Kick-off: crop-spraying drone

Our customer is a farm equipment brand that will sell this under its own name to growers and spraying contractors. We develop it and have it built, 8,000 a year. They want a battery-powered multirotor that sprays terraces, wet ground and small fields where a tractor cannot go.

What it has to do:
- Carry 10 litres (10 kg) of spray liquid and empty the tank within one flight.
- Spray from 1.5 to 3 m above the leaves, holding that height by itself, with a swath of at least 4 m at 1.5 m. Working pressure is 3 bar. The tips must not drip once spraying stops.
- Hover for 0.15 hours fully loaded, drawing 3,250 W.
- Weigh 13.8 kg ready to fly, with its battery and an empty tank.
- Lift at least 1.4 times its full weight. With a full tank and one motor dead, it must still come down level.
- Show the operator the view ahead.

Size:
- Open, no more than 2.3 m across the blade tips, to suit the customer's landing mats.
- Folded without tools, no more than 900 by 900 mm in plan and 620 mm high, so that it stands upright in a pickup.

It must take:
- The customer's 44.4 V, 12 Ah pack, 195 by 151 by 70 mm and 4 kg, changed by hand between flights.
- Standard 110 degree flat fan tips with a 15 mm flange and 8 mm flats, changed without tools.

It works outdoors in the wet, among drifting pesticide and dust, and needs IP43. It is folded, carried and unfolded several times a day by people in gloves. A contractor should be able to replace a motor, an arm or a pump in the field workshop.

Processes and suppliers are open.

---

**How many rotors**

The brief's masses add up to 23.8 kg, or 233 N. My running tally of the pieces comes out heavier, so I size for 25.1 kg: 246 N.

The dead motor decides the layout. Take a rotor that gives 50 N flat out. Six of them lift 300 N, but with one dead only four can balance roll and yaw together, and 200 N does not hold the machine up. With eight, the two neighbours of the dead rotor and the two at right angles run at 50 N, and the far three at 21, 41 and 21 N. Roll, pitch and yaw then all cancel, and the sum is 283 N. So there are eight, with alternating hands.

On a 1,500 mm circle neighbouring motors stand 574 mm apart. A 533 mm propeller leaves 41 mm between tips and makes 2,033 mm overall. Each rotor gives 31 N in hover, which I estimate at 3,800 rpm and 0.8 N m. The motor is a direct-drive outrunner, 130 rpm/V, built round a bought stator and magnet ring and good for 1.0 N m continuously and 1.3 N m at peak. Full speed, 4,900 rpm, uses all of that peak. A gearbox would only add mass.

Two 696 bearings sit in one bore of a die-cast base. Lift goes from the bell through the shaft, its clip and a shim into the lower bearing's inner ring, and on from its outer ring through a spacer and the upper outer ring to a lip. No press fit in the base carries it.

**Arms that fold into 900 mm**

Eight straight arms hinged just outside the body, at 150 mm radius, would be 600 mm long. Folded sideways they reach over 1,200 mm across. I use four inner arms instead, each ending in a fork at 365 mm radius with two outer arms. One arm of each fork folds by 100 degrees and the other by 85, so that neighbours from adjacent forks lie side by side. The outermost folded motor lies 361 mm from the centreline and its pod adds 34: 2 × 395 = 790 mm.

The tubes are 6061-T6, sawn and cross-drilled. The inner one, 28 by 1.5 mm, carries two rotors: 100 N × 560 mm at the clamp's mouth is 56 N m, over 785 mm³, 71 MPa. At the fork's cross hole the net section sees about 64 MPa; even tripled at the hole's edge that stays below the yield of about 275 MPa; fatigue there is not worked out yet. The outer tube, 25 by 1 mm, sees 50 N × 356 mm = 17.8 N m at its pin hole, 49 MPa net. Carbon would save mass; aluminium takes plain drilled holes and pins, but its weight cannot stay, as the list at the end shows.

A snap latch would leave its play in the arm, and play at the fold becomes motor tilt. I use a threaded sleeve. It slides over the fork's open trough, seats on a 6.5 degree cone and squeezes the trough onto the arm's tongue. Six turns free it, and it then slides clear, 26 mm in all. Two squeezed polyurethane washers on each hinge pin hold a folded arm by friction. Forks, hinge ends and sleeves are moulded in PA6-GF30.

The inner arms are gripped between die-cast half clamps, which box together two blanked 2 mm aluminium plates. Dowels take the shear between the halves. ASA mouldings close the body above and below.

**Where ten litres and the battery go**

A pack on top of the body would cover the satellite receiver: it reaches 97 mm from the middle, and the receiver stands at 84. So the pack lies under the body, in a bay in the tank's top, and slides out toward the tail. Both heavy masses stay near the centre as the tank empties.

The tank is rotomoulded HDPE, 3 mm thick, with sump, bay and filler spout in one closed piece. Blow moulding is faster, but the wall would thin at the pads and corners, where I need it. 8,000 a year is 32 a working day. The process wants large radii and shrinks unevenly, so blind M5 inserts go hot into moulded sockets, and the battery seat and pump frame that bolt to them have wide holes under large washers.

Four stays hang the tank on the landing gear's uprights, which run up into die-cast mounts under the plates. The uprights are 18 by 1.5 mm and lean 17 degrees. A 3 g landing puts 185 N on each; with 126 mm of offset that is 23 N m at the mount, 79 MPa.

**Liquid to four tips**

Four size 01 tips pass 0.38 l/min each at 3 bar, 1.52 together, so the tank lasts 6.6 minutes. One diaphragm pump feeds the front pair and one the rear pair; each is rated 1 l/min at 3 bar against the 0.76 it needs. That is 3.8 W of hydraulic work, about 0.01 N m at 3,500 rpm, against 0.06 N m rated.

The tips hang on drop rods under the four side rotors, 1.35 m apart across the flight path. Each rod is keyed to its mount and each bayonet cap keys the tip's flats, so the fans lie across the path. A sprung diaphragm at every nozzle shuts when pressure falls; I expect it to open near 0.65 bar. Two turns of a knob relieve the spring to bleed air. My own wetted mouldings are polypropylene or HDPE and the nozzle seals FKM; the bought tips and hose tees are acetal.

**Sensing, wiring and water**

A 24 GHz antenna turns about a crosswise axis on one leg, so it sweeps ahead, down and behind. It sits in a sealed polycarbonate cover. The camera looks forward from under the nose.

The pack feeds a board in the keel, with a 30 A fuse and a keyed plug for each arm. The leads run inside the tubes and through the folds, with slack for the turn. Each pod holds a 25 A controller on a finned die-cast cover; hover asks about 9 A. Pump plugs have three poles and 12 V plugs four, so they cannot be swapped. Hoses run outside, clipped under the forks.

Pods have foam gaskets, silicone grommets and vent membranes. The body breathes through foam filters, and its boards need varnish.

**Building and mending it**

Motors go onto pods and controllers onto covers, then pods onto outer arms. Arms are pinned to forks, and the four sets are clamped between the plates. The tray, leg mounts, arm plugs and cover follow. The tank comes with seat, pumps, stays and one leg fitted, and goes up with that leg into its mount; the other leg then slides through its own stays into the second mount. Radar, nozzles and propellers go on last. In service a pod's cover comes off with five screws; the motor's leads then unplug, and four more screws free it. An outer arm comes off with its hinge pin, once its spray hose, if it has one, is off and its lead is unplugged under the top cover and drawn out, and the pumps with the four screws of their frame, their hoses and their plugs.

**Against the brief**

- 10 litres: I estimate 10.1 to the brim; to be tested. If shrinkage takes the 0.1, the tank must grow.
- Emptied in one flight: to be tested with the flight time; the tips need 6.6 of the 9 minutes.
- Swath: 1.35 m plus two half fans of 2.14 m gives 5.6 m at 1.5 m; downwash to be tested.
- Height holding and drip: to be tested.
- 3 bar: each pump is rated for it at more than the flow needed; the losses in hoses and valves have to be worked out.
- View ahead: met by a 123 degree camera and a video radio, though the front propellers cross the upper part of the picture and a pump's lead may show at its lower edge, and must be tied back.
- 13.8 kg: missed. The tally is about 15.1 kg, mostly through aluminium tubes and plates and the thick tank. To lose the 1.3 kg, the tubes and plates, about 1.9 kg together, must change to carbon fibre before release, which saves some 0.8 kg in the same sizes; the other 0.5 kg must come out of the castings, the mouldings and the tank's wall between its pads. Whether they can spare it has to be worked out, as do the drilled and clamped joints and the nuts now pressed into the plates, and carbon costs more.
- 0.15 hours at 3,250 W: to be tested. That takes 488 of the pack's 533 Wh; the 8% left is the whole reserve for landing, so nothing is left to cover the extra mass. An empty pack would drop the machine, so the flight controller must be programmed to land it by itself, with the operator still able to steer, once the current drawn leaves 8% or the pack sags to 39.6 V, 3.3 V a cell. Those 8% are 43 Wh, or 47 seconds at 3,250 W; sinking from 3 m at 0.5 m/s takes 6. Whether both limits leave enough has to be tested. They may cost part of the 9 minutes, and will if the extra mass lifts the draw above 3,250 W: at 8% more, the 490 Wh before landing last 8.4 minutes. But emptying the tank takes only 6.6 min × 3,250 W = 358 Wh. The 9 minutes stay open until the 1.3 kg is off.
- Lift: 400 N over 246 N is 1.6 times, against 1.4, met if the blades give 50 N; to be tested.
- One motor dead: 283 N against 246 N on paper, with four motors at about 1.1 N m, above their continuous rating; their heating needs a sum, and the descent is to be tested in flight.
- Open span: met, 2,033 of 2,300 mm.
- Folded: met, 790 of 900 mm square with the blades folded and turned inward, and about 550 of 620 mm high.
- Daily folding in gloves: to be tested, with the wear of the sleeves' threads.
- Pack and tips: met, with 152 by 196 mm for the pack, 16.1 mm for the flange and 8.25 mm for the flats, though the pack may brush a spray hose when it is lifted over the lip of its seat; that hose needs a clip.
- IP43: to be tested, as is the ASA and polycarbonate's resistance to drifting pesticide.
- Field replacement: met for a motor with nine screws, an outer arm with one hinge pin and the pumps with four screws. An inner arm also needs the top plate's sixteen screws out; to be tried.

The changes this list calls for are not in the model yet: it still has the aluminium tubes and plates, and the castings, mouldings and tank wall at their full weight, and it lacks the clip for the spray hose and the tie for the pump's lead.

Three more weak spots stay open. Folded arms have no catch, and about 4.5 N at the motor moves them; they need a strap. The battery leads disturb the compass by an estimated 1.5 µT in hover, even with the receiver at the nose and the leads at the tail; software must correct for the current. There is no stop button on board; the remote control stops the motors and the battery plug isolates them. The customer must be asked whether that will do.

design.py (build123d, millimetres) builds the pieces and their assembly, and ends with product, the parts list, where each made piece names the folder of its shop programs. Its other words: bodies: what moves as one, the first standing still; joins: how the copies of a body hold; joints: a tree, each at 0 in the pose drawn; stops: copies that meet at the end of a range; springs: their two ends; cables: drawn only; order: each copy with the way it comes from, and how far; show: about six seconds of the product at work; carries: the load of its use; yearly: how many are made in a year; spec: the ratings, loads, sizes and flows of such a product; drives: what moves each axis; tools: tool points with their payload; balances: it walks, flies, swims or balances. Part 1 of 4:

FILE: design.py
"""Eight-rotor crop spraying drone with a 10 litre tank. Nose and pumps toward -y, radar toward -x, filler toward +x."""

from functools import cache
from math import acos, atan2, cos, degrees, hypot, pi, radians, sin, tan

from build123d import *


# Layout; arms and blades are drawn without the upward bend that lift gives them
MOTOR_CIRCLE, ROTORS, FORK_R, ARM_Z = 1500, 8, 365, 488
ARM_OUT = MOTOR_CIRCLE / 2 * cos(pi / ROTORS) - FORK_R
ARM_ASIDE = MOTOR_CIRCLE / 2 * sin(pi / ROTORS)
ARM_L, SPREAD = hypot(ARM_OUT, ARM_ASIDE), degrees(atan2(ARM_ASIDE, ARM_OUT))
DIAGONALS = (45, 135, 225, 315)
CLEAR_M3, CLEAR_M4, PILOT = 3.4, 4.5, 2.4  # the pilot takes a 2.9 thread-forming screw
CORNER_R, STOUT_R = 1, 1.5  # inside corners of mouldings with walls of 2, and of 3 or more

# Centre body, heights from the arm plane
BODY_HALF, BODY_FLAT, BODY_R, SHELL, SHELL_DRAFT = 120, 76, 14, 2, 3
COVER_TOP, SHOULDER, KEEL, KEEL_W, KEEL_L, SEAM, GASKET_T = 25, -29, -67, 116, 237, 1, 3
ARM_NOTCH, CHANNEL_W, CHANNEL_DEPTH = 33, 56, 2
PLATE_T, PLATE_INSET = 2, 10
POCKET_FLARE = 10  # the leg mounts' pockets widen toward their mouths by this angle
CLAMP_H, CLAMP_W, CLAMP_SPAN, CLAMP_R = 17, 8, 39, (80, 126)
SADDLE_L, SADDLE_W, SADDLE_H, SADDLE_R, SADDLE_OUT = 20, 22, 9, 2, 6.5  # each saddle is long under the tube, where the screws (1.5 N m) bend it most
SPINE_W, SPINE_H = 8, 5  # joins the saddles and takes the root pin midway between them
DOWEL_D = 4  # two dowels carry the shear between the halves of a root clamp
COVER_SCREWS = [(x, y) for y in (-100, 100) for x in (-48, 48)]
POWER_SIZE, POWER_Z, BOARD_T, BOARD_HOLE = (100, 132), -33, 1.6, 3.2
POWER_SCREWS = [(x, y) for y in (-52, 52) for x in (-44, 44)]
SOCKET_R, SOCKET_ASIDE, PLUG_WINDOW = 46, 12, (19, 34, 3)  # the arm plugs stand through the bottom plate, a finger apart
INTAKE_Y, INTAKE_SIZE, INTAKE_SCREWS = 8, (64, 44), (-38, 38)
TEE_AT, TEE_EAR = [(0, -55, 1), (20, 72, -1)], 12
CAMERA_AT, INLET_AT, EAR_SPAN = (8, -102), (-26, 100), 34
KEEL_HOLE, CAMERA_HOLE, GROMMET_HOLE = 10.2, 13, 10
KEEL_PORTS = {"radar": (-39, -78, 180), "pump 1": (-28, -99, 250), "pump 2": (39, -99, 250), "sensor": (39, -78, 320)}  # each sealed socket, and the way that its lead leaves
EXHAUST_AT, AERIALS, COAX_HOLES = (24, 95), [(-69, 92), (69, -92)], [(-42, 92), (42, 92)]
CASE, CASE_H, CASE_SCREWS, FLIGHT_BOARD, PAD_T = 54, 15, 40, 48, 3

# Arms; the fold's sizes run along the outer arm from the centre of the fork
INNER_D, INNER_WALL, INNER_START, INNER_L = 28, 1.5, 70, 285
OUTER_D, OUTER_WALL, OUTER_L, GLUE = 25, 1, 338, 0.2
FORK_SOCKET, FORK_SCREW, BRANCH_D, BRANCH_L, TROUGH_D = 42, 26, 34, 60, 26
CONE_START, CONE_END, CONE_ANGLE = 50, 58, 6.5  # the sleeve seats on this cone and closes the trough on the tongue
FORK_SLEEVE = 6  # takes the fork screw's pull across the tube
PIN_AT, PIN_D, BUSH_D, BUSH_L, EYE_R, EYE_H, HEEL, HEEL_ANGLE = (24, 15), 5, 7, 12, 6, 23.9, 6.5, 20
HEEL_L, HEEL_T, STOP_L, STOP_R = 25, 4.4, 20, 3  # the folded arm's heel lies along a gusset on the fork
PIN_PLAY, BUSH_PROUD, FOLD_WASHER = 0.1, 1, (2 * EYE_R, BUSH_D - 0.2, 1.5)  # two washers, each squeezed 0.25, keep a folded arm in place
TUBE_PIN, PIN_SEAT, LEAD_D, PHASE_D, ROOT_LEAD = 80, 2.96, 5, 2.3, (5.5, 6)  # a cross pin sets the motor upright; the arm leads pass the pins aside
FOLDS = {1: 100, -1: 85}  # neighbouring arms fold side by side
SLEEVE_START, SLEEVE_L, SLEEVE_D, SLEEVE_THREAD, SLEEVE_PITCH, COLLAR_END = 40, 46, 39, 32, 2, 72
HINGE_END, SOCKET_D, RING_D, RING_L = 112, 29.6, 32, 10

# Motor pod, from the motor's axis in the arm plane
POD_D, POD_TOP, POD_BOTTOM, POD_WALL, POD_DECK = 68, 18, -13, 2.2, 3
POD_NOSE, POD_SOCKET, TUBE_END, CROSS_SCREW = (31, 15, 8), 74, 33.5, -62
POD_SCREWS = [(16, -25), (16, 25), (CROSS_SCREW, -18), (CROSS_SCREW, 18)]
CROSS_D, CROSS_L, CROSS_SEAT, VENT_AT = 5, 30, -12.7, (20, 0)
POD_GAP, POD_GASKET = 0.65, 1
LENS_W, LENS_H = 40, 13
ESC_Z, ESC_SCREWS, HEAT_PAD, HEAT_GAP = -5, [(2, -24), (2, 24)], (22, 36, 1, -3), 0.8
MOTOR_FOOT, FOOT_D, PHASE_X, PHASE_PITCH, PHASE_SLOT = 32, 5.6, -23, 4, 6
FOOT_H = POD_DECK - 0.15  # the motor's feet end inside the deck, so that the screws' washers grip it

# Motor and propeller, heights from the pod's deck
BASE_RIM, BELL_D, BELL_SKIRT, BELL_TOP = 6, 68, 7, 29
STATOR_D, STATOR_H, STATOR_BORE, STATOR_Z, MAGNET_D, MAGNET_H = 60, 10, 20, 9, 65, 12
BEARING_D, BEARING_W, SPACER_L, SHAFT_D, TOWER_TOP = 15, 5, 8, 6, 19.5  # bearing 696
BEARING_SEAT, SHIM, PRELOAD_SPRING, PRELOAD_GAP = BEARING_D - 0.012, (8.5, SHAFT_D + 0.1, 0.5), (8.6, SHAFT_D + 0.2, 0.8), 0.6
PROP_D, PROP_PITCH, PIVOT_R, ROOT_R, ROOT_T, ROOT_FLARE = 533, 178, 18, 8.5, 4.5, 41
HUB_W, HUB_T, POST_D = 18, 3, 8
WASHER_T, WAVE_GAP, PIVOT_D = 0.8, 0.7, 6  # a wave washer sets the blade's friction
BLADE_Z, HUB_GAP = WAVE_GAP + WASHER_T, WAVE_GAP + ROOT_T + 2 * WASHER_T
# Blade stations: distance from the pivot, leading edge, trailing edge, thickness, share of the full pitch angle
BLADE = [(24, 18, -20, 4.4, 0.06), (36, 19, -24, 4.2, 0.25), (50, 20, -29, 4, 0.65), (66, 21, -32, 3.8, 0.97), (85, 21, -32, 3.6, 1), (110, 20, -29, 3.3, 1),
         (140, 18, -25, 3, 1), (170, 16, -20, 2.6, 1), (200, 13, -16, 2.2, 1), (225, 10, -12, 1.9, 1), (240, 6, -10, 1.6, 1), (PROP_D / 2 - PIVOT_R, 1, -8, 1.3, 1)]
BLADE_LAND, ROOT_END = 0.9, 14
BLADE_ARCH, BLADE_HOLLOW = [(0, 0), (0.12, 0.68), (0.33, 1), (0.66, 0.68), (1, 0)], 0.04  # the underside is hollow by this share of the chord, for 50 N at 4900 rpm

# Landing gear; lengths run up the leg from the skid's axis
SKID_X, SKID_L, LEG_D, LEG_WALL, LEG_LEAN, LEG_Y = 240, 505, 18, 1, 17, 58
CUSHION_D, CUSHION_WALL, CUSHION_L, PLUG_L = 30, 6.5, 160, 10
SKID_Z = CUSHION_D / 2
UPRIGHT_WALL = 1.5
UPRIGHT_START, UPRIGHT_L, MOUNT_SOCKET, MOUNT_SCREW, MOUNT_BORE = 11, 450, 40, 27, LEG_D + 0.1
RUNG_AT, RUNG_W, RUNG_T, RUNG_SCREW, RUNG_HOLE, SLIT = (96, 160, 222, 277), 14, 6, 42, 22, 0.3
RUNG_PEG = 3  # sets the rung's height and holds it when the drone is lifted by it
TEE_L, TEE_H, TEE_SCREW, TEE_PEG = 48, 42, 16, 24
STAY_AT, STAY_D, STAY_L, STAY_BOSS, STAY_HALF = 302, 16, 20, 14.5, 13
STAY_SEAT, STAY_FLAT = -12, 12.5  # under the heads of the screw into the tank and the one through the upright
STAY_HOLE, STAY_BORE = 6.5, 11  # screw and head have room for the stay to find its upright
MOUNT_TOP = ARM_Z - CLAMP_H - PLATE_T - SHELL

# Tank and what it carries
TANK_HALF, TANK_FRONT, TANK_REAR, TANK_R, TANK_WALL, TANK_BLEND = 130, -146, 226, 14, 3, 2
TANK_TOP, TANK_WIDEST, TANK_CHINE, TANK_FLOOR, SUMP_Z, SUMP_X = 346, 283, 234, 201, 146, 30
TANK_LEVELS = [(TANK_FLOOR + TANK_R, 29), (TANK_CHINE + 6, 9), (TANK_WIDEST, 0), (TANK_TOP - TANK_R, 11)]  # height, how much narrower
SUMP_LEVELS = [(TANK_FLOOR + 28, 170, 200, SUMP_X - 20, 0), (SUMP_Z + TANK_R, 30, 40, SUMP_X, 5)]  # height, size, centre
BAY_HALF, BAY_FLOOR, BAY_FRONT, FRONT_PAD = 84, 311, -90, -148
NECK_AT, NECK_D, NECK_TILT, NECK_PITCH, CAP_H = (208, 0, 368), 76, 18, 6, 24
NECK_CREST, BEAD_W, BEAD_START, BEAD_FLANK = 80, 1.8, -14.5, 15  # a trapezoidal thread of one and a half turns
AIRWAY_W, AIRWAY_TOP = 26, 342  # a hollow web lets the air out of the tank's crown as it fills
GAUGE_AT = (44, 54)
OUTLET_Y, OUTLET_Z, OUTLET_D = -92, 165, 34
SPUD_D, SPUD_L, SPUD_PILOT, OUTLET_PITCH = 32, 20, 28, 2
INSERT_D, INSERT_SUNK, INSERT_PROUD, INSERT_THREAD = 12, 9.5, 1.5, 9.5  # blind, and wrapped by the unbroken wall
INSERT_SOCKET = INSERT_SUNK + 1  # the inserts are set hot in moulded sockets instead of being moulded in
INSERT_CLEAR, INSERT_WASHER = 8, (15, 1.2)  # wide holes under large washers take up the scatter of the tank's shrinkage
BATTERY, BATTERY_Z, BATTERY_Y = (151, 195, 70), 320, 16
SEAT_L, SEAT_WALL, SEAT_LIP, STRAP_W = 250, 2, 4, 25
SEAT_SCREWS, SEAT_RIBS = [(x, y) for y in (-50, 100) for x in (-65, 65)], (-54, -18, 18, 54)
FRAME_Y, FRAME_TOP, FRAME_BAR, FRAME_FOOT, FRAME_HALF, FRAME_T = -187, 296, 255, 186, 80, 3
SENSOR_SCREW, SENSOR_L = 58, 36
FRAME_SCREWS, FRAME_POST = [(x, z) for z in (262, 284) for x in (-69, 69)], 14
PUMP_X, PUMP_HEAD, PUMP_MOTOR, PUMP_SCREWS = 32, (56, 34, 42), (30, 52), [(-14, 8), (14, 8), (0, 26)]
PUMP_Y, PUMP_Z, MANIFOLD_Z = FRAME_Y + FRAME_T + PUMP_HEAD[1] / 2, 251, 311

# Drop rods, heights from the arm plane; nozzle heights from the rod's lower end
ROD_X, ROD_D, ROD_TOP, ROD_END, ROD_SCREW, ROD_FLANGE = -20, 18, -36, -198, 15.5, -19
HOSE_D, SUCTION_D, SLOT_Z, SLOT_L, SLOT_W = 8, 10, -98, 30, 11
NIPPLE_THREAD, NIPPLE_L, NIPPLE_PITCH = (2.5, 8), 15, 1  # for hoses 8 x 6 and 10 x 8, with hose nuts M12 x 1 and M14 x 1
ROD_KEY = 3  # a notch in the rod and a key in its mount turn the fan across the flight path
VALVE_Z, NOZZLE_END, BARREL_D, THUMB_Z = -18, -49, 16, 8

# Flat seals (outside, bore, thickness) and foam pads (length, width, corner, thickness)
STRAINER_D = NECK_D - 2 * TANK_WALL - 1
FILLER_GASKET, STRAINER_GASKET = (NECK_D + 1.3, NECK_D - 10, 2), (NECK_D, STRAINER_D, 1.5)
OUTLET_GASKET, TIP_GASKET, EXHAUST_FILTER = (29.8, 23, 2), (16.6, 7, 3), (40, 22, 3, 4)
AIR_FILTER, DAMPING_PAD = (INTAKE_SIZE[0] - 4.6, INTAKE_SIZE[1] - 4.6, 4, 4), (CASE - 8, CASE - 8, 5, PAD_T)

# Radar, lengths outward from the back of its base
RADAR_X, RADAR_Z, RADAR_D, RADAR_L, RADAR_BASE, RADAR_SCREWS = -210, 174, 100, 132, 18, 60

CUT, KEEP = Mode.SUBTRACT, Mode.INTERSECT
UP = (Align.CENTER, Align.CENTER, Align.MIN)


def slope(angle):
    return tan(radians(angle))


def polar(r, angle, x=0, y=0):
    return x + r * cos(radians(angle)), y + r * sin(radians(angle))


def point(frame, x=0, y=0, z=0):
    return list((frame * Pos(x, y, z)).position)


def heading(frame, x=0, y=0, z=0):
    return list((Vector(point(frame, x, y, z)) - frame.position).normalized())


# Sketches and features that many pieces share

def belt(circles, inset=0):
    """The outline drawn tight round circles (x, y, r), listed anticlockwise."""
    pairs = list(zip(circles, circles[1:] + circles[:1]))
    normals = [degrees(atan2(b[1] - a[1], b[0] - a[0]) - acos((a[2] - b[2]) / hypot(b[0] - a[0], b[1] - a[1]))) for a, b in pairs]
    with BuildSketch() as sketch:
        with BuildLine():
            for (a, b), before, after in zip(pairs, normals[-1:] + normals, normals):
                turn = (after - before) % 360
                ThreePointArc(*[polar(a[2] - inset, before + turn * k / 2, *a[:2]) for k in range(3)])
                Line(polar(a[2] - inset, after, *a[:2]), polar(b[2] - inset, after, *b[:2]))
        make_face()
    return sketch.sketch


def oblong(length, width, r=0, x=0, y=0):
    with BuildSketch() as sketch:
        with Locations((x, y)):
            RectangleRounded(length, width, r) if r else Rectangle(length, width)
    return sketch.sketch


def outline(points, r=0):
    """A polygon, listed anticlockwise, with rounded corners."""
    with BuildSketch() as sketch:
        Polygon(*points, align=None)
        if r:
            fillet(sketch.vertices(), r)
    return sketch.sketch


def hexagon(flats):
    return outline([polar(flats / 2 / cos(pi / 6), 60 * k) for k in range(6)])


def pad(sketch, start, end, draft=0, mode=Mode.ADD, edge=0, on=Location()):
    """Extrudes a sketch between two heights, narrowing by the draft, with a radius on the far edge."""
    with BuildPart() as feature:
        extrude(sketch, abs(end - start), dir=(0, 0, 1), taper=draft)
        if edge:
            fillet(feature.edges().group_by(Axis.Z)[-1], edge)
        if end < start:
            mirror(about=Plane.XY, mode=Mode.REPLACE)
    add(on * Pos(0, 0, start) * feature.part, mode=mode)


def peg(start, end, d, draft=0, mode=Mode.ADD):
    """A round boss or hole between two points, narrowing by the draft."""
    way = Vector(end) - Vector(start)
    with Locations(Plane(start, z_dir=way)):
        if draft:
            Cone(d / 2, d / 2 - way.length * slope(draft), way.length, align=UP, mode=mode)
        else:
            Cylinder(d / 2, way.length, align=UP, mode=mode)


def posts(places, d, start, end, draft=0, mode=Mode.ADD):
    """A pattern of upright bosses or holes."""
    for x, y in places:
        peg((x, y, start), (x, y, end), d, draft, mode)


def spin(profile, mode=Mode.ADD, on=Location()):
    """Revolves a profile of (diameter, height) about z."""
    with BuildPart() as feature:
        with BuildSketch(Plane.XZ):
            Polygon(*[(d / 2, z) for d, z in profile], align=None)
        revolve(axis=Axis.Z)
    add(on * feature.part, mode=mode)


def blend(part, r):
    """Rounds the crease that the last feature left."""
    fillet(part.edges(Select.NEW), r)


def rooted_posts(part, places, d, start, end, draft, r):
    """Upright bosses, each with a radius at its root."""
    with BuildPart() as pattern:
        posts(places, d, start, end, draft)
    add(pattern.part)
    blend(part, r)


def grip_ribs(count, d, rib, start, end, draft=1):
    posts([polar(d / 2, 360 * (k + 0.5) / count) for k in range(count)], rib, start, end, draft)


def nipple(hose, z):
    """The profile of a threaded boss with a cone on which its nut squeezes the hose."""
    shoulder = z + NIPPLE_THREAD[1]
    return [(hose + 4.1, z), (hose + 3.94, shoulder), (hose - 1, shoulder), (hose - 2.2, z + NIPPLE_L)]


def ring(d, bore, length):
    with BuildPart() as part:
        Cylinder(d / 2, length, align=UP)
        if bore:
            Cylinder(bore / 2, length, align=UP, mode=CUT)
    return part.part


ALONG_X, ALONG_Y, FLIP = Plane.YZ.location, Plane.XZ.location, Rot(180, 0, 0)
CENTRE = [(0, 0)]


# Centre body

def frame_screws():
    """The sixteen screws through plates and root clamps."""
    return [polar(side * CLAMP_SPAN / 2, a + 90, *polar(r, a)) for a in DIAGONALS for r in CLAMP_R for side in (-1, 1)]


MOUNT_SCREWS = [(x, y) for x, y in frame_screws() if x > abs(y)]


def body_outline(inset):
    far = BODY_HALF - BODY_R
    corners = [(far, BODY_FLAT), (BODY_FLAT, far), (-BODY_FLAT, far), (-far, BODY_FLAT)]
    return belt([(s * x, s * y, BODY_R) for s in (1, -1) for x, y in corners], inset)


def mount_outline(r, reach=0):
    (x0, y0), (x1, y1) = MOUNT_SCREWS[:2]
    beyond = [(*polar(reach, side * POCKET_FLARE, x1, side * y1), r) for side in (-1, 1)] if reach else []
    return belt([(x0, -y0, r), (x1, -y1, r), *beyond, (x1, y1, r), (x0, y0, r)])


@cache
def cover_skin(inset):
    floor, half = COVER_TOP - CHANNEL_DEPTH - inset, CHANNEL_W / 2
    with BuildPart() as part:
        pad(body_outline(inset), SEAM, COVER_TOP - inset, SHELL_DRAFT, edge=10 - inset)
        pad(outline([(-half, floor), (half, floor), (half + 16, floor + 4), (-half - 16, floor + 4)]), -BODY_HALF, BODY_HALF, mode=CUT, on=ALONG_Y)
    return part.part


def arm_notches(reach=150, mode=CUT):
    for a in DIAGONALS:
        peg((*polar(132, a), 0), (*polar(reach, a), 0), ARM_NOTCH, mode=mode)


def make_top_cover():
    plate = CLAMP_H + PLATE_T
    with BuildPart() as part:
        add(cover_skin(0))
        add(cover_skin(SHELL), mode=CUT)
        arm_notches()
        posts(COVER_SCREWS, 11, COVER_TOP - 1, plate, 2)
        posts(COVER_SCREWS, 7.4, COVER_TOP, plate + SHELL, 2, CUT)
        posts(COVER_SCREWS, 3.8, plate, plate + SHELL, mode=CUT)
    return part.part


@cache
def tray_skin(inset):
    hollow, crest = CORNER_R + inset, CORNER_R + SHELL - inset
    with BuildPart() as part:
        pad(body_outline(inset), -SEAM, SHOULDER + inset, SHELL_DRAFT, edge=6 - inset)
        for turn in (0, 180):  # pockets for the leg mounts
            pad(mount_outline(9 + inset, 30), SHOULDER - 1, MOUNT_TOP - ARM_Z + inset, SHELL_DRAFT, CUT, edge=hollow, on=Rot(0, 0, turn))
            blend(part, crest)
        pad(oblong(KEEL_W - 2 * inset, KEEL_L - 2 * inset, BODY_R - inset), -4, KEEL + inset, SHELL_DRAFT, edge=8 - inset)
        blend(part, hollow)
    return part.part


KEEL_SCREWS = ([(x, INTAKE_Y) for x in INTAKE_SCREWS] + [(x + way * TEE_EAR, y + way * TEE_EAR) for x, y, way in TEE_AT]
               + [(x + side * EAR_SPAN / 2, y) for x, y in (CAMERA_AT, INLET_AT) for side in (-1, 1)])


def make_tray():
    with BuildPart() as part:
        add(tray_skin(0))
        add(tray_skin(SHELL), mode=CUT)
        arm_notches()
        posts([(s * x, y) for x, y in MOUNT_SCREWS for s in (1, -1)], 11, MOUNT_TOP - ARM_Z, MOUNT_TOP - ARM_Z + SHELL, mode=CUT)
        rooted_posts(part, POWER_SCREWS, 8.2, KEEL + 1, POWER_Z, 1, CORNER_R)
        posts(POWER_SCREWS, PILOT, POWER_Z, POWER_Z - 9, 0.6, CUT)
        posts(POWER_SCREWS, 4.4, KEEL, POWER_Z - 11, 1, CUT)
        rooted_posts(part, KEEL_SCREWS, 6.6, KEEL + 1, KEEL + 7, 1, CORNER_R)
        posts(KEEL_SCREWS, PILOT, KEEL + 7, KEEL, 0.6, CUT)
        posts([port[:2] for port in KEEL_PORTS.values()], KEEL_HOLE, KEEL, KEEL + SHELL, mode=CUT)
        posts(AERIALS, 6.2, SHOULDER, SHOULDER + SHELL, mode=CUT)
        posts([CAMERA_AT], CAMERA_HOLE, KEEL, KEEL + SHELL, mode=CUT)
        pad(oblong(20, 12, 5, *INLET_AT), KEEL, KEEL + SHELL, mode=CUT)
        for k in range(-2, 3):  # cooling air comes in under the power board and leaves at the tail
            pad(oblong(5, 30, 2, 10 * k, INTAKE_Y), KEEL, KEEL + SHELL, mode=CUT)
            pad(oblong(3, 16, 1.2, EXHAUST_AT[0] + 7 * k, EXHAUST_AT[1]), KEEL, KEEL + SHELL, mode=CUT)
    return part.part


def make_cover_gasket():
    """One of four strips, from arm ring to arm ring."""
    start = 23.5
    with BuildPart() as part:
        pad(body_outline(0), 0, GASKET_T)
        pad(body_outline(3.2), 0, GASKET_T, mode=CUT)
        pad(outline([(start, 0), (start + 100, -100), (start + 100, 100)]), 0, GASKET_T, mode=KEEP)
    return part.part


def make_arm_ring():
    with BuildPart() as part:
        spin([(INNER_D, 0), (37, 0), (37, 1.5), (ARM_NOTCH, 1.5), (ARM_NOTCH, 4.7), (37, 4.7), (37, 6), (31, 9), (INNER_D, 9)])
    return part.part


MODULE_Y = 84  # the compass stands at the nose, far from the battery leads at the tail
TOP_WELL, TOP_WINDOWS = 120, [(56, 34, 8, 0, y) for y in (-MODULE_Y, MODULE_Y)]
LEAD_SLOTS, COAX_HOLE = [(10, 26, 3, x, 0) for x in (-52, 52)], 10
CLINCH_M3, CLINCH_M4 = 4.2, 5.4


def make_top_plate():
    with BuildPart() as part:
        pad(body_outline(PLATE_INSET), 0, PLATE_T)
        posts(CENTRE, TOP_WELL, 0, PLATE_T, mode=CUT)
        for window in TOP_WINDOWS:
            pad(oblong(*window), 0, PLATE_T, mode=CUT)
        posts(frame_screws(), CLEAR_M4, 0, PLATE_T, mode=CUT)
        posts(COVER_SCREWS, CLINCH_M3, 0, PLATE_T, mode=CUT)
    return part.part


def make_bottom_plate():
    with BuildPart() as part:
        pad(body_outline(PLATE_INSET), 0, PLATE_T)
        for a in DIAGONALS:
            pad(oblong(*PLUG_WINDOW, SOCKET_R), 0, PLATE_T, mode=CUT, on=Rot(0, 0, a))
        for slot in LEAD_SLOTS:
            pad(oblong(*slot), 0, PLATE_T, mode=CUT)
        posts(COAX_HOLES, COAX_HOLE, 0, PLATE_T, mode=CUT)
        for x, y in frame_screws():
            posts([(x, y)], CLEAR_M4 if abs(x) > abs(y) else CLINCH_M4, 0, PLATE_T, mode=CUT)
    return part.part


CLAMP_L = CLAMP_R[1] - CLAMP_R[0]
ROOT_PIN_R = CLAMP_R[0] + CLAMP_L / 2
CLAMP_DOWELS = [(CLAMP_L / 2, side * CLAMP_SPAN / 2) for side in (-1, 1)]


@cache
def root_clamp_casting():
    """Half a clamp, standing on its plate: two saddles on a spine, and two walls that make a box of the plates. The tube lies along x."""
    top = CLAMP_H - SLIT
    bosses = [(x, y) for x in (0, CLAMP_L) for _, y in CLAMP_DOWELS]
    with BuildPart() as part:
        for x in (0, CLAMP_L):
            pad(belt([(x, y, CLAMP_W / 2 + 1) for _, y in CLAMP_DOWELS]), 0, 2, 2)
            pad(oblong(CLAMP_W - 1, CLAMP_SPAN, 0, x), 1, top, 1.5)
        for x in (SADDLE_L / 2 - SADDLE_OUT, CLAMP_L + SADDLE_OUT - SADDLE_L / 2):
            pad(oblong(SADDLE_L, SADDLE_W, SADDLE_R, x), 0, SADDLE_H, 2)
        pad(oblong(CLAMP_L, SPINE_W, 0, CLAMP_L / 2), 0, SPINE_H, 2)
        for at in CLAMP_DOWELS:
            pad(oblong(CLAMP_L, 2.8, 0, *at), 0, top, 1.5)
        posts(bosses, CLAMP_W + 1.4, 1, top, 1.5)
        posts(CLAMP_DOWELS, DOWEL_D + 4.6, 0, top, 1.5)
        peg((-CLAMP_W, 0, CLAMP_H), (CLAMP_L + CLAMP_W, 0, CLAMP_H), INNER_D, mode=CUT)
        posts(bosses, CLEAR_M4, 0, CLAMP_H, -1.2, CUT)
        posts(CLAMP_DOWELS, DOWEL_D - 1.2, 0, CLAMP_H, -1.2, CUT)
        posts([(CLAMP_L / 2, 0)], 3.2, 0, 4, mode=CUT)
    return part.part


def make_root_clamp():
    with BuildPart() as part:
        add(root_clamp_casting())
        posts(CLAMP_DOWELS, DOWEL_D, 0, CLAMP_H, mode=CUT)
    return part.part


def make_intake_cover():
    length, width = INTAKE_SIZE
    with BuildPart() as part:
        pad(oblong(length, width, 6), 0, 6, 3, edge=2)
        pad(belt([(x, 0, 5) for x in INTAKE_SCREWS]), 0, 2.5, 3)
        pad(oblong(length - 4, width - 4, 4), 0, 4, 3, CUT)
        for k in range(-2, 3):
            pad(oblong(48, 3, 1.2, 0, 7 * k), 4, 6, mode=CUT)
        posts([(x, 0) for x in INTAKE_SCREWS], CLEAR_M3, 0, 2.5, mode=CUT)
    return part.part


def make_exhaust_filter():
    with BuildPart() as part:
        pad(oblong(*EXHAUST_FILTER[:3]), 0, EXHAUST_FILTER[3])
    return part.part


def make_air_filter():
    with BuildPart() as part:
        pad(oblong(*AIR_FILTER[:3]), 0, AIR_FILTER[3])
    return part.part


CASE_BOSSES = [(x * CASE_SCREWS / 2, y * CASE_SCREWS / 2) for y in (-1, 1) for x in (-1, 1)]
CASE_BOARD, CASE_WALL = 7, 1.6


def case_notch(turn, reach):
    half = 12 if turn == 90 else 7
    with BuildPart() as part:
        pad(outline([(-half, CASE_BOARD + 1), (half, CASE_BOARD + 1), (half + 0.6, CASE_H + 2), (-half - 0.6, CASE_H + 2)], CASE_WALL / 2), 24, reach, on=Rot(0, 0, turn) * ALONG_Y)
    return part.part


def case_skin(inset):
    with BuildPart() as part:
        pad(oblong(CASE - 2 * inset, CASE - 2 * inset, 6 - inset), CASE_H, inset, 1, edge=1.5 * CASE_WALL - inset)
    return part.part


def make_controller_case():
    with BuildPart() as part:
        add(case_skin(0))
        add(case_skin(CASE_WALL), mode=CUT)
        rooted_posts(part, CASE_BOSSES, 6.4, 1, CASE_BOARD, 1, CASE_WALL / 2)
        posts(CASE_BOSSES, PILOT, CASE_BOARD, 0, 0.6, CUT)
        for turn in (0, 90, 180):  # a notch for each plug
            add(case_notch(turn, 28), mode=CUT)
    return part.part


def make_controller_lid():
    drop = CASE_BOARD + BOARD_T - CASE_H
    with BuildPart() as part:
        pad(oblong(CASE, CASE, 6), 0, 1.6, 2)
        posts(CASE_BOSSES, 6.4, 0, drop, 1)
        posts(CASE_BOSSES, CLEAR_M3, drop, 1.6, 0.5, CUT)
    return part.part


def make_damping_pad():
    with BuildPart() as part:
        pad(oblong(*DAMPING_PAD[:3]), 0, PAD_T)
    return part.part


ESC_HALF = [(32, 14), (24, 20), (11, 20), (8, 29), (-11.5, 29), (-16.5, 26.4), (-24, 19.8), (-28.5, 12.5), (-30.5, 6)]
ESC_OUTLINE = ESC_HALF + [(x, -y) for x, y in reversed(ESC_HALF)]


def cut_corners(length, width, cut):
    half = [(length / 2, width / 2 - cut), (length / 2 - cut, width / 2), (cut - length / 2, width / 2), (-length / 2, width / 2 - cut)]
    return half + [(-x, -y) for x, y in half]


ESC_SUPPLY, ESC_PHASES, ESC_THROTTLE, ESC_ROW = (-25, 0), (-16.4, 0), (24, 5.4), 12.2
BATTERY_PADS, SOCKET_PINS, SOCKET_DRILL = [(-16, 60), (-2, 60)], (-4.6, 0.4), 1.9
POWER_OUTLINE, FLIGHT_OUTLINE = cut_corners(*POWER_SIZE, 3), cut_corners(FLIGHT_BOARD, FLIGHT_BOARD, 1.5)


def board(points, screws, *wire_holes):
    with BuildPart() as part:
        pad(outline(points), 0, BOARD_T)
        for places, d in ((screws, BOARD_HOLE), *wire_holes):
            posts(places, d, 0, BOARD_T, mode=CUT)
    return part.part


def make_power_board():
    pins = [polar(side * SOCKET_ASIDE, a + 90, *polar(SOCKET_R + x, a)) for a in DIAGONALS for side in (-1, 1) for x in SOCKET_PINS]
    return board(POWER_OUTLINE, POWER_SCREWS, (BATTERY_PADS, 4.4), (pins, SOCKET_DRILL))


def make_flight_board():
    return board(FLIGHT_OUTLINE, CASE_BOSSES)


def make_speed_controller():
    wires = [(ESC_SUPPLY[0], y) for y in (-3, 3)] + [(ESC_PHASES[0], k * ESC_ROW) for k in (-1, 0, 1)]
    return board(ESC_OUTLINE, ESC_SCREWS, (wires, 2.15))


# Arms

INNER_HOLES = [(ROOT_PIN_R - INNER_START, 3.1), (FORK_R - FORK_SCREW - INNER_START, FORK_SLEEVE + 0.2)]
OUTER_START = ARM_L - TUBE_END - OUTER_L
OUTER_HOLES = [(TUBE_PIN - OUTER_START, 3), (OUTER_L + CROSS_SCREW + TUBE_END, CROSS_D + 0.2)]


def tube(d, wall, length, holes=()):
    """A tube along x with upright cross holes (place, diameter)."""
    with BuildPart() as part:
        peg((0, 0, 0), (length, 0, 0), d)
        peg((0, 0, 0), (length, 0, 0), d - 2 * wall, mode=CUT)
        for x, hole in holes:
            posts([(x, 0)], hole, -d, d, mode=CUT)
    return part.part


def make_inner_arm():
    return tube(INNER_D, INNER_WALL, INNER_L, INNER_HOLES)


def make_outer_arm():
    return tube(OUTER_D, OUTER_WALL, OUTER_L, OUTER_HOLES)


def trough_d(x):
    return TROUGH_D + 2 * (x - 15) * slope(0.5)


def cone_d(x):
    return BRANCH_D - 2 * (x - CONE_START) * slope(CONE_ANGLE)


@cache
def fork_trough(side, reach=BRANCH_L + 1):
    """The room for one arm's tongue, open to the side; its end wall stops the folded arm."""
    wall = FOLDS[side] - HEEL_ANGLE
    touch = polar(4.5, wall, *polar(HEEL, wall + 90, *PIN_AT))
    foot, head = ((touch[0] + (y - touch[1]) / slope(angle), y) for y, angle in ((-15, 92 - SPREAD), (reach + 1, wall)))
    with BuildPart() as part:
        for x in (0, reach):
            r = trough_d(x) / 2
            mouth = r + reach * slope(0.4)
            with BuildSketch(Plane.YZ.offset(x)):
                with BuildLine():
                    ThreePointArc((0, r), (-r, 0), (0, -r))
                    Polyline((0, -r), (reach, -mouth), (reach, mouth), (0, r))
                make_face()
        loft(ruled=True)
        split(bisect_by=Plane((0, 0, 0), z_dir=polar(1, 90 - SPREAD)))
        pad(outline([(-20, foot[1]), foot, touch, head, (-20, head[1])]), -20, 20, mode=CUT)
        blend(part, CORNER_R)
        if side < 0:
            mirror(about=Plane.XZ, mode=Mode.REPLACE)
    return Rot(0, 0, side * SPREAD) * part.part


@cache
def fork_bore(reach=FORK_SOCKET):
    """The inner arm's socket and the cables' way into both troughs."""
    seat, d = INNER_START + INNER_L - FORK_R, INNER_D + GLUE
    with BuildPart() as part:
        spin([(0, -reach), (d + 2 * (reach + seat) * slope(0.5), -reach), (d, seat), (26.4, seat), (26, 6), (18, 15), (10, 19), (0, 19)], on=ALONG_X)
    return part.part


FORK_PINS = [polar(side * PIN_AT[1], side * SPREAD + 90, *polar(PIN_AT[0], side * SPREAD)) for side in (1, -1)]
FORK_TOP, FORK_STEM = INNER_D / 2 + 3.5, INNER_D + 6.6
BRANCHES = [Rot(0, 0, SPREAD), Rot(0, 0, -SPREAD) * FLIP]
CROTCH_R, LIP_START, LIP_ASIDE = 2, 36.5, (9.5, 7.3)


def fork_lips(reach=BRANCH_D / 2):
    """The cut that ends both lips of a trough in a land."""
    root, tip = LIP_ASIDE
    with BuildPart() as part:
        pad(outline([(LIP_START, root + 1.5), (SLEEVE_START, root), (CONE_START, root), (BRANCH_L, tip), (BRANCH_L, reach), (LIP_START, reach)]), -15, 15)
    return part.part


def stop_gusset(side):
    """Backs a trough's end wall, and carries the push of the folded arm's heel into the stem."""
    wall, pin = SPREAD + FOLDS[side] - HEEL_ANGLE, FORK_PINS[0]
    tip = polar(STOP_L - STOP_R, wall, *polar(HEEL, wall + 90, *pin))
    with BuildPart() as part:
        for way in (1, -1):
            pad(belt([(*at, STOP_R) for at in ((0, 0), pin, tip, (2 * STOP_R - FORK_SOCKET, INNER_D / 2))]), 0, way * HEEL_T / 2, 1)
    return part.part if side > 0 else FLIP * part.part


@cache
def fork_moulding():
    x, y = PIN_AT
    ear = belt([(8, 3, 4), (33, 4, 4), (x, y, 9.5), (x - 3.5, y + 8, 4)])
    proud = FORK_TOP + 2 * STOUT_R
    with BuildPart() as branch:
        spin([(0, 0), (BRANCH_D - 10, 0), (BRANCH_D, 16), (BRANCH_D, CONE_START), (cone_d(CONE_END), CONE_END), (0, CONE_END)])
        fillet(branch.edges().filter_by(GeomType.CIRCLE).sort_by(Axis.Z)[1], 10)
    with BuildPart() as lug:
        for way in (1, -1):
            pad(ear, 0, way * proud, 1)
    with BuildPart() as part:
        with BuildSketch():
            with BuildLine():
                Polyline((FORK_STEM / 2, 0), (-FORK_SOCKET, 0), (-FORK_SOCKET, FORK_STEM / 2), (0, FORK_STEM / 2))
                CenterArc((0, 0), FORK_STEM / 2, 0, 90)
            make_face()
        revolve(axis=Axis.X)
        for place in BRANCHES:
            add(place * FLIP * ALONG_X * branch.part)
            blend(part, CROTCH_R)
        add([place * lug.part for place in BRANCHES])
        blend(part, STOUT_R)
        add([stop_gusset(side) for side in (1, -1)])
        blend(part, CORNER_R)
        for way in (1, -1):
            rooted_posts(part, [(-FORK_SCREW, 0)], 10, way * 15, way * proud, 3, STOUT_R)
            split(bisect_by=Plane((0, 0, way * FORK_TOP), z_dir=(0, 0, -way)))
        for side in (1, -1):
            add(fork_trough(side), mode=CUT)
        add([place * fork_lips() for place in BRANCHES], mode=CUT)
        add(fork_bore(), mode=CUT)
    return part.part


def make_fork():
    with BuildPart() as part:
        add(fork_moulding())
        posts(FORK_PINS, PIN_D, -FORK_TOP, FORK_TOP, mode=CUT)
        posts([(-FORK_SCREW, 0)], FORK_SLEEVE + 0.2, -FORK_TOP, FORK_TOP, mode=CUT)
    return part.part


def make_fork_sleeve():
    return ring(FORK_SLEEVE, 4.4, 2 * FORK_TOP)


@cache
def hinge_moulding():
    x, y = PIN_AT
    heel = polar(HEEL, 90 - HEEL_ANGLE, x, y)
    toe = polar(HEEL_L, -HEEL_ANGLE, *heel)
    web = outline([polar(3, 90 - HEEL_ANGLE, x, y), (x + 3, y - 7), (toe[0], y - 7), toe, heel])
    with BuildPart() as part:
        spin([(0, x - 6), (trough_d(x - 6) - 0.2, x - 6), (trough_d(BRANCH_L) - 0.2, BRANCH_L), (SLEEVE_THREAD, BRANCH_L), (SLEEVE_THREAD, COLLAR_END), (SOCKET_D, COLLAR_END),
              (SOCKET_D, HINGE_END - 0.5), (SOCKET_D - 1, HINGE_END), (0, HINGE_END)], on=ALONG_X)
        pad(outline([(0, -14), (x, -14), (x - 6, 14), (0, 14)]), -14, 14, mode=CUT)
        for way in (1, -1):
            posts([PIN_AT], 2 * EYE_R, 0, way * EYE_H / 2, 1)
            pad(web, 0, way * HEEL_T / 2, 1)
        peg((x - 7, 0, 0), (OUTER_START, 0, 0), 19.6, 0.5, CUT)
        peg((OUTER_START, 0, 0), (HINGE_END, 0, 0), OUTER_D + GLUE, -0.5, CUT)
        for way in (1, -1):
            posts([PIN_AT], BUSH_D - 0.8, 0, way * 14, -0.7, CUT)
    return part.part


def make_hinge_end():
    with BuildPart() as part:
        add(hinge_moulding())
        posts([PIN_AT], BUSH_D, -EYE_H, EYE_H, mode=CUT)
        posts([(TUBE_PIN, 0)], PIN_SEAT, -SOCKET_D, SOCKET_D, mode=CUT)
    return part.part


SLEEVE_STEP, SLEEVE_LIP, SLEEVE_CORE = BRANCH_L - SLEEVE_START, COLLAR_END - SLEEVE_START + 3.2, SLEEVE_THREAD - SLEEVE_PITCH


@cache
def sleeve_moulding():
    with BuildPart() as part:
        spin([(BRANCH_D + 1.6, 0), (SLEEVE_D + 0.6, 0), (SLEEVE_D - 0.6, SLEEVE_STEP + 7), (34, SLEEVE_L), (SLEEVE_CORE - 0.9, SLEEVE_L), (SLEEVE_CORE - 0.3, SLEEVE_STEP),
              (SLEEVE_THREAD, SLEEVE_STEP), *((cone_d(x), x - SLEEVE_START) for x in (CONE_END + 0.6, CONE_START - 2)), (BRANCH_D + 0.8, 0.4)])
        grip_ribs(12, SLEEVE_D - 0.6, 3, 0, SLEEVE_STEP + 5, 1.2)
    return part.part


def make_lock_sleeve():
    """Screws along the hinge end and onto the fork's cone, which squeezes the trough on the tongue; the arm cannot fold until it is off."""
    with BuildPart() as part:
        add(sleeve_moulding())
        posts(CENTRE, SLEEVE_CORE, 0, SLEEVE_L, mode=CUT)
        posts(CENTRE, SLEEVE_THREAD, 0, SLEEVE_LIP, mode=CUT)
    return part.part


PIN_GRIP, PIN_THREAD, PIN_BLANK = 2 * FORK_TOP, 9, 4.48
PIN_SHANK = [(0, 3), (7.6, 3), (8.5, 2.5), (8.5, 0), (PIN_D - PIN_PLAY, 0), (PIN_D - PIN_PLAY, 0.8 - PIN_GRIP), (PIN_BLANK, 0.4 - PIN_GRIP)]
PIN_ROLLED = (-PIN_GRIP - PIN_THREAD, -0.4 - PIN_GRIP)


def make_hinge_pin():
    tip, end = PIN_ROLLED
    with BuildPart() as part:
        spin([*PIN_SHANK, (PIN_BLANK, end), (PIN_D, end), (PIN_D, tip), (0, tip)])
        pad(hexagon(3), 1, 3, mode=CUT)
    return part.part


def make_fold_washer():
    return ring(*FOLD_WASHER)


BUNG_T, POD_LEAD = 6, (3, 2)  # closed-cell foam, pushed into a tube round the leads
ROOT_BUNG = (INNER_D - 2 * INNER_WALL + 1, [(side * ROOT_LEAD[0], ROOT_LEAD[1]) for side in (-1, 1)])
POD_BUNG = (OUTER_D - 2 * OUTER_WALL + 1, [POD_LEAD])


def bung(d, leads):
    """Each lead goes in through a slit from the rim, which is left out"""
    with BuildPart() as part:
        posts(CENTRE, d, 0, BUNG_T)
        posts(leads, LEAD_D, 0, BUNG_T, mode=CUT)
    return part.part


def make_root_bung():
    return bung(*ROOT_BUNG)


def make_pod_bung():
    return bung(*POD_BUNG)


def make_stop_ring():
    with BuildPart() as part:
        spin([(OUTER_D + GLUE + 0.2, 0), (RING_D, 0), (RING_D - 0.4, RING_L - 1.5), (RING_D - 3, RING_L), (OUTER_D + GLUE, RING_L)])
    return part.part


def make_arm_clip():
    """A stop ring with a finger that stows the hose of the folded arm."""
    with BuildPart() as part:
        add(make_stop_ring())
        pad(oblong(4, 10, 0, 0, -19), 0, 7, 1)
        pad(oblong(12, 4, 1.5, 0, -24), 0, 34, 1)
    return part.part


# Motor pods

def pod_outline(inset):
    x, y, r = POD_NOSE
    return belt([(0, 0, POD_D / 2), (x, -y, r), (x, y, r)], inset)


def pod_socket(way, ear):
    """The half of the tube's socket on one side of the arm plane, with its two ears."""
    with BuildPart() as part:
        peg((-26, 0, 0), (-POD_SOCKET, 0, 0), OUTER_D + 5)
        split(bisect_by=Plane.XY, keep=Keep.TOP if way > 0 else Keep.BOTTOM)
        pad(belt([(*at, 6) for at in POD_SCREWS[2:]]), 0, way * 2.5, 2)
        posts(POD_SCREWS[2:], 8, 0, way * ear, 2)
    return part.part


def lens_window(mode):
    foot, head = LENS_W / 2 + 0.8, LENS_W / 2 - 0.8
    pad(outline([(-foot, -LENS_H), (foot, -LENS_H), (head, LENS_H), (-head, LENS_H)], 3), 30, 42, 1, mode, on=ALONG_X)


MOTOR_SCREWS = [polar(MOTOR_FOOT / 2, a) for a in DIAGONALS]


def phase_slot(grow=0):
    return belt([(PHASE_X, side * PHASE_PITCH, PHASE_SLOT / 2 + grow) for side in (-1, 1)])


def make_motor_pod():
    with BuildPart() as part:
        pad(pod_outline(0), 0, POD_TOP, 1.5, edge=2)
        add(pod_socket(1, 12))
        posts([(CROSS_SCREW, 0)], 12, 11, 17, 15)
        pad(pod_outline(POD_WALL), 0, POD_TOP - POD_DECK, 1.5, CUT, edge=1)
        posts(POD_SCREWS[:2], 7, POD_TOP - 1, 0, 1)
        posts(CENTRE, 16.5, POD_TOP - 1, POD_TOP - 5.6, 3)
        split(bisect_by=Plane.XY.offset(POD_GAP))  # room for the gasket; the ears stand clear of the cover, so that their screws squeeze the tube
        posts(POD_SCREWS[:2], 4.8, POD_GAP, 0, 3)
        peg((-TUBE_END, 0, 0), (-POD_SOCKET, 0, 0), OUTER_D, mode=CUT)
        peg((-26, 0, 0), (-TUBE_END, 0, 0), 20, mode=CUT)
        lens_window(CUT)
        posts(POD_SCREWS[:2], PILOT, 0, POD_TOP - 2, 0.6, CUT)
        posts(POD_SCREWS[2:], PILOT, 0, 10, 0.6, CUT)
        posts(MOTOR_SCREWS, FOOT_D + 0.2, 11, POD_TOP, mode=CUT)
        posts([(CROSS_SCREW, 0)], CROSS_D + 0.2, 11, POD_TOP, mode=CUT)
        posts(CENTRE, 12.8, POD_TOP, POD_TOP - 3.8, 3, CUT)  # blind, for the end of the shaft
        pad(phase_slot(), 11, POD_TOP, mode=CUT)
    return part.part


def pod_seam():
    with BuildSketch() as sketch:
        add(pod_outline(0))
        add(oblong(POD_SOCKET, OUTER_D + 5, 0, -POD_SOCKET / 2))
        add(pod_outline(POD_WALL), mode=CUT)
        add(oblong(POD_SOCKET, 20, 0, -POD_SOCKET / 2), mode=CUT)
        add(oblong(POD_SOCKET, OUTER_D, 0, -POD_SOCKET / 2 - TUBE_END), mode=CUT)
    return sketch.sketch


def make_pod_gasket():
    """Runs round the pod and along both sides of the tube."""
    with BuildPart() as part:
        pad(pod_seam(), 0, POD_GASKET)
    return part.part


def make_phase_grommet():
    """A hole for each winding lead; heights from the pod's deck."""
    with BuildPart() as part:
        pad(phase_slot(1.2), 2, 3, 5)
        pad(phase_slot(0.35), 2, -POD_DECK - 0.5, 1, edge=0.6)
        posts([(PHASE_X, k * PHASE_PITCH) for k in (-1, 0, 1)], PHASE_D, 3, -POD_DECK - 0.5, mode=CUT)
    return part.part


def make_cross_sleeve():
    return ring(CROSS_D, 3.2, CROSS_L)


def make_lamp_lens():
    with BuildPart() as part:
        pad(pod_outline(-0.6), POD_GAP, LENS_H + 1, 1.5)
        pad(pod_outline(POD_WALL), 0, LENS_H + 1, 1.5, CUT)
        lens_window(KEEP)
    return part.part


ROD_SCREWS = [(ROD_X, -ROD_SCREW), (ROD_X, ROD_SCREW)]
COVER_LUG, COVER_WALL = -19, 1.6


@cache
def pod_cover_casting():
    length, width, _, x = HEAT_PAD
    with BuildPart() as part:
        pad(pod_outline(0), 0, POD_BOTTOM, 2, edge=3)
        add(pod_socket(-1, -POD_BOTTOM))
        pad(oblong(22, 22, 0, ROD_X), POD_BOTTOM, COVER_LUG, -5, CUT)  # flat seat for a drop rod
        pad(oblong(20, 7, 3, CROSS_SCREW), POD_BOTTOM, COVER_LUG, 3)
        pad(pod_outline(COVER_WALL), 0, POD_BOTTOM + COVER_WALL, 3, CUT, edge=1.5)
        pad(oblong(length, width + 2, 3, x), POD_BOTTOM + 1, ESC_Z - HEAT_GAP, 3)
        for k in range(-2, 3):  # cooling fins under the transistors
            pad(oblong(length - 4.5, 4.6, 2, x, 7 * k), POD_BOTTOM, ESC_Z - HEAT_GAP - 1.8, 5, CUT)
        posts(POD_SCREWS[:2], 7.6, POD_BOTTOM, 0, 2)
        posts(ESC_SCREWS, 7.4, POD_BOTTOM + 1, ESC_Z, 3)
        posts(ROD_SCREWS, 7.4, POD_BOTTOM + 1, ESC_Z - 3, 3)
        peg((-TUBE_END, 0, 0), (-POD_SOCKET, 0, 0), OUTER_D, mode=CUT)
        peg((-26, 0, 0), (-TUBE_END, 0, 0), 18, mode=CUT)
        posts([(CROSS_SCREW, 0)], CROSS_D + 0.4, CROSS_SEAT, -11, -5, CUT)
    return part.part


def make_pod_cover():
    with BuildPart() as part:
        add(pod_cover_casting())
        posts(POD_SCREWS, CLEAR_M3, 0, POD_BOTTOM, mode=CUT)
        posts(ESC_SCREWS + ROD_SCREWS + [(CROSS_SCREW, 0)], 3, 0, COVER_LUG, mode=CUT)
        posts([VENT_AT], 2, 0, POD_BOTTOM, mode=CUT)
    return part.part


# Motors and propellers

BEARING_TOP = 2 * BEARING_W + SPACER_L
PIVOTS = [(PIVOT_R, 0), (-PIVOT_R, 0)]


@cache
def motor_base_casting():
    with BuildPart() as part:
        spin([(BEARING_D - 1, 0), (POD_D, 0), (POD_D - 0.5, BASE_RIM), (POD_D - 3.5, BASE_RIM), (POD_D - 4, 3), (POD_D - 6, 2), (25, 2), (23.5, 3), (23, STATOR_Z + 0.4),
              (STATOR_BORE + 1.4, STATOR_Z + 0.4), (STATOR_BORE + 0.7, TOWER_TOP), (0, TOWER_TOP), (0, BEARING_TOP - 0.5), (BEARING_D - 2.4, BEARING_TOP - 0.5)])
        posts(MOTOR_SCREWS, 7, 1, BASE_RIM, 3)
        posts(MOTOR_SCREWS, FOOT_D, 0, -FOOT_H, 2)  # feet in the nylon deck keep the screws from crushing it
        for k in range(12):  # cooling air enters through the rim, and water runs off
            pad(outline([(-2.3, 2), (2.3, 2), (3, 7), (-3, 7)]), 30, 35, mode=CUT, on=Rot(0, 0, 15 + 30 * k) * ALONG_X)
        pad(phase_slot(0.2), 0, 3, 5, CUT)
    return part.part

def make_motor_base():
    with BuildPart() as part:
        add(motor_base_casting())
        spin([(0, 0), (BEARING_D + 0.6, 0), (BEARING_SEAT, 0.3), (BEARING_SEAT, BEARING_TOP), (12.5, BEARING_TOP), (12.5, TOWER_TOP), (0, TOWER_TOP)], CUT)
        spin([(STATOR_BORE - 0.04, STATOR_Z), (26, STATOR_Z), (26, TOWER_TOP), (STATOR_BORE - 1, TOWER_TOP), (STATOR_BORE - 0.04, TOWER_TOP - 0.5)], CUT)
        posts(MOTOR_SCREWS, 3, -FOOT_H, BASE_RIM, mode=CUT)
    return part.part


BELL_NOSE, BELL_BOSS, MAGNET_TOP = BEARING_TOP + PRELOAD_GAP, BELL_TOP - 6.5, STATOR_Z + (STATOR_H + MAGNET_H) / 2


@cache
def bell_casting():
    roof = BELL_TOP - 2
    with BuildPart() as part:
        spin([(0, roof), (4.6, roof), (5.3, BELL_NOSE - 0.5), (8.4, BELL_NOSE - 0.5), (8.8, 20.5), (11.5, 20.5), (12.2, roof - 1), (14, roof), (MAGNET_D - 4, roof), (MAGNET_D - 2.2, roof - 1),
              (MAGNET_D - 0.7, BELL_SKIRT), (BELL_D + 0.4, BELL_SKIRT), (BELL_D - 0.4, BELL_TOP - 1), (BELL_D - 2.4, BELL_TOP), (0, BELL_TOP)])
        posts(PIVOTS, 9, roof, BELL_BOSS, 3)
        for k in range(6):  # vents
            pad(oblong(5, 14, 2.2, 25), roof, BELL_TOP, 5, CUT, on=Rot(0, 0, 30 + 60 * k))
    return part.part


def make_motor_bell():
    with BuildPart() as part:
        add(bell_casting())
        spin([(0, BELL_SKIRT), (MAGNET_D + 0.6, BELL_SKIRT), (MAGNET_D + 0.04, BELL_SKIRT + 0.3), (MAGNET_D + 0.04, MAGNET_TOP), (56, MAGNET_TOP), (56, BELL_NOSE), (0, BELL_NOSE)], CUT)
        posts(CENTRE, SHAFT_D - 0.03, BELL_NOSE, BELL_TOP, mode=CUT)
        posts(PIVOTS, 4, BELL_BOSS, BELL_TOP, mode=CUT)
    return part.part


SHAFT_END, SHAFT_TOP, GROOVE, CLIP_T = -3, BELL_TOP + 2 * HUB_T + HUB_GAP, (5, 0.75), 0.7  # groove for DIN 6799 5


def make_motor_shaft():
    (d, width), top = GROOVE, -SHIM[2]
    with BuildPart() as part:
        spin([(0, SHAFT_END), (SHAFT_D - 0.8, SHAFT_END), (SHAFT_D, SHAFT_END + 0.4), (SHAFT_D, top - CLIP_T), (d, top - CLIP_T), (d, top - CLIP_T + width), (SHAFT_D, top - CLIP_T + width), (SHAFT_D, BELL_TOP),
              (POST_D, BELL_TOP), (POST_D, SHAFT_TOP - 0.5), (POST_D - 1, SHAFT_TOP), (0, SHAFT_TOP)])
    return part.part


def make_bearing_spacer():
    return ring(BEARING_D - 1, BEARING_D - 3, SPACER_L)


INNER_SPACER = (8.5, SHAFT_D + 0.1, SPACER_L - 0.15)  # short by more than the bearings' play, so that the spring still preloads them


def make_inner_spacer():
    """It backs the upper inner ring against blows on the bell."""
    return ring(*INNER_SPACER)


def make_hub_plate():
    with BuildPart() as part:
        pad(belt([(*at, HUB_W / 2) for at in PIVOTS]), 0, HUB_T)
        posts(PIVOTS, 4.3, 0, HUB_T, mode=CUT)
        posts(CENTRE, POST_D + 0.2, 0, HUB_T, mode=CUT)
    return part.part


def make_pivot_bush():
    return ring(PIVOT_D, 4.4, HUB_GAP)


def blade_stations():
    """Distance, leading and trailing edge, height of the underside's middle, its rise across the chord, edge land, crown and hollow."""
    rows = [(ROOT_END, 17, -17, 0, 0, ROOT_T - 1.5, 1.4, 0)]
    for x, lead, trail, thick, share in BLADE:
        land = BLADE_LAND + (1 - share) ** 2 * 1.4
        rows.append((x, lead, trail, 2 * share, share * PROP_PITCH / (2 * pi * (x + PIVOT_R)), land, thick - land, share * BLADE_HOLLOW * (lead - trail)))
    return rows


def make_blade():
    """Turns anticlockwise seen from above."""
    corner = polar(ROOT_R, 90 + ROOT_FLARE)
    flare = (corner[0] + (17.5 - corner[1]) / slope(ROOT_FLARE), 17.5)
    with BuildPart() as part:
        for x, lead, trail, z, rise, land, crown, hollow in blade_stations():
            with BuildSketch(Plane.YZ.offset(x)):
                with BuildLine():
                    face, back = ([(y := lead + (trail - lead) * share, z + y * rise + edge + arch * high) for share, high in BLADE_ARCH]
                                  for edge, arch in ((0, hollow), (land, hollow + crown)))
                    Spline(*back)
                    Line(back[-1], face[-1])
                    Spline(*face[::-1])
                    Line(face[0], back[0])
                make_face()
        loft()
        with BuildSketch(Plane.XY) as root:
            with BuildLine():
                ThreePointArc(corner, (-ROOT_R, 0), (corner[0], -corner[1]))
                Polyline((corner[0], -corner[1]), (flare[0], -flare[1]), (ROOT_END, -flare[1]), (ROOT_END, flare[1]), flare, corner)
            make_face()
        extrude(root.sketch, ROOT_T, dir=(0, 0, 1))
        posts(CENTRE, PIVOT_D + 0.2, 0, ROOT_T, mode=CUT)
    return part.part


def make_clockwise_blade():
    with BuildPart() as part:
        add(make_blade())
        mirror(about=Plane.XZ, mode=Mode.REPLACE)
    return part.part


# Landing gear

def up_the_leg(z):
    return (z - SKID_Z) / cos(radians(LEG_LEAN))


LEG = Pos(SKID_X, 0, SKID_Z) * Rot(0, -LEG_LEAN, 0)
MOUNT = LEG * Pos(0, 0, up_the_leg(MOUNT_TOP))
LEVEL = MOUNT.inverse() * Pos(0, 0, MOUNT_TOP)
UPRIGHT_END = UPRIGHT_START + UPRIGHT_L - up_the_leg(MOUNT_TOP)
UPRIGHT_HOLES = [(up_the_leg(MOUNT_TOP) - MOUNT_SCREW - UPRIGHT_START, 3.2), (TEE_PEG - UPRIGHT_START, 4.2),
                 *((at - UPRIGHT_START, RUNG_PEG + 0.2) for at in RUNG_AT)]
SKID_HOLES = [(SKID_L / 2 + y, 4.2) for y in (-LEG_Y, LEG_Y)]  # for the tees' pegs
STAY_PADS = [Rot(0, 0, turn) * LEG * Pos(-STAY_L - INSERT_PROUD, 0, STAY_AT) * ALONG_X for turn in (0, 180)]


@cache
def leg_mount_casting():
    """The legs run along z; the flange lies level under the frame."""
    with BuildPart() as part:
        for y in (-LEG_Y, LEG_Y):
            pad(oblong(25, 25, 8), 6, -MOUNT_SOCKET, 1, on=Pos(0, y))
        pad(oblong(3.6, 2 * LEG_Y - 12, 0, 9), 6, 6 - MOUNT_SOCKET, 1)
        split(bisect_by=Plane(LEVEL), keep=Keep.BOTTOM)
        pad(mount_outline(7.5), 0, -4, LEG_LEAN + 1, on=LEVEL)
        pad(oblong(28, 60, 8, 87), -4, 0, LEG_LEAN + 1, CUT, on=LEVEL)
        for x, y in MOUNT_SCREWS:
            spin([(0, -7), (8, -7), (12, -2), (0, -2)], on=LEVEL * Pos(x, y))
            spin([(0, 0), (10.4, 0), (8.8, SHELL), (0, SHELL)], on=LEVEL * Pos(x, y))
        for y in (-LEG_Y, LEG_Y):
            posts([(0, y)], LEG_D - 0.6, -MOUNT_SOCKET, -6, 1.7, CUT)
    return part.part


def make_leg_mount():
    bore = MOUNT_BORE
    with BuildPart() as part:
        add(leg_mount_casting())
        for y in (-LEG_Y, LEG_Y):
            spin([(0, -MOUNT_SOCKET), (bore, -MOUNT_SOCKET), (bore, UPRIGHT_END), (bore - 5, UPRIGHT_END + 1.5), (0, UPRIGHT_END + 1.5)], CUT, Pos(0, y))
            peg((-14, y, -MOUNT_SCREW), (14, y, -MOUNT_SCREW), CLEAR_M3, mode=CUT)
        for x, y in MOUNT_SCREWS:
            add(LEVEL * Pos(x, y, -10) * ring(4, 0, 13), mode=CUT)
    return part.part


def make_upright():
    """The stay's screw passes along the skid, where landing bends the tube least."""
    with BuildPart() as part:
        add(tube(LEG_D, UPRIGHT_WALL, UPRIGHT_L, UPRIGHT_HOLES))
        peg((STAY_AT - UPRIGHT_START, -LEG_D, 0), (STAY_AT - UPRIGHT_START, LEG_D, 0), 3.2, mode=CUT)
    return part.part


def make_skid():
    return tube(LEG_D, LEG_WALL, SKID_L, SKID_HOLES)
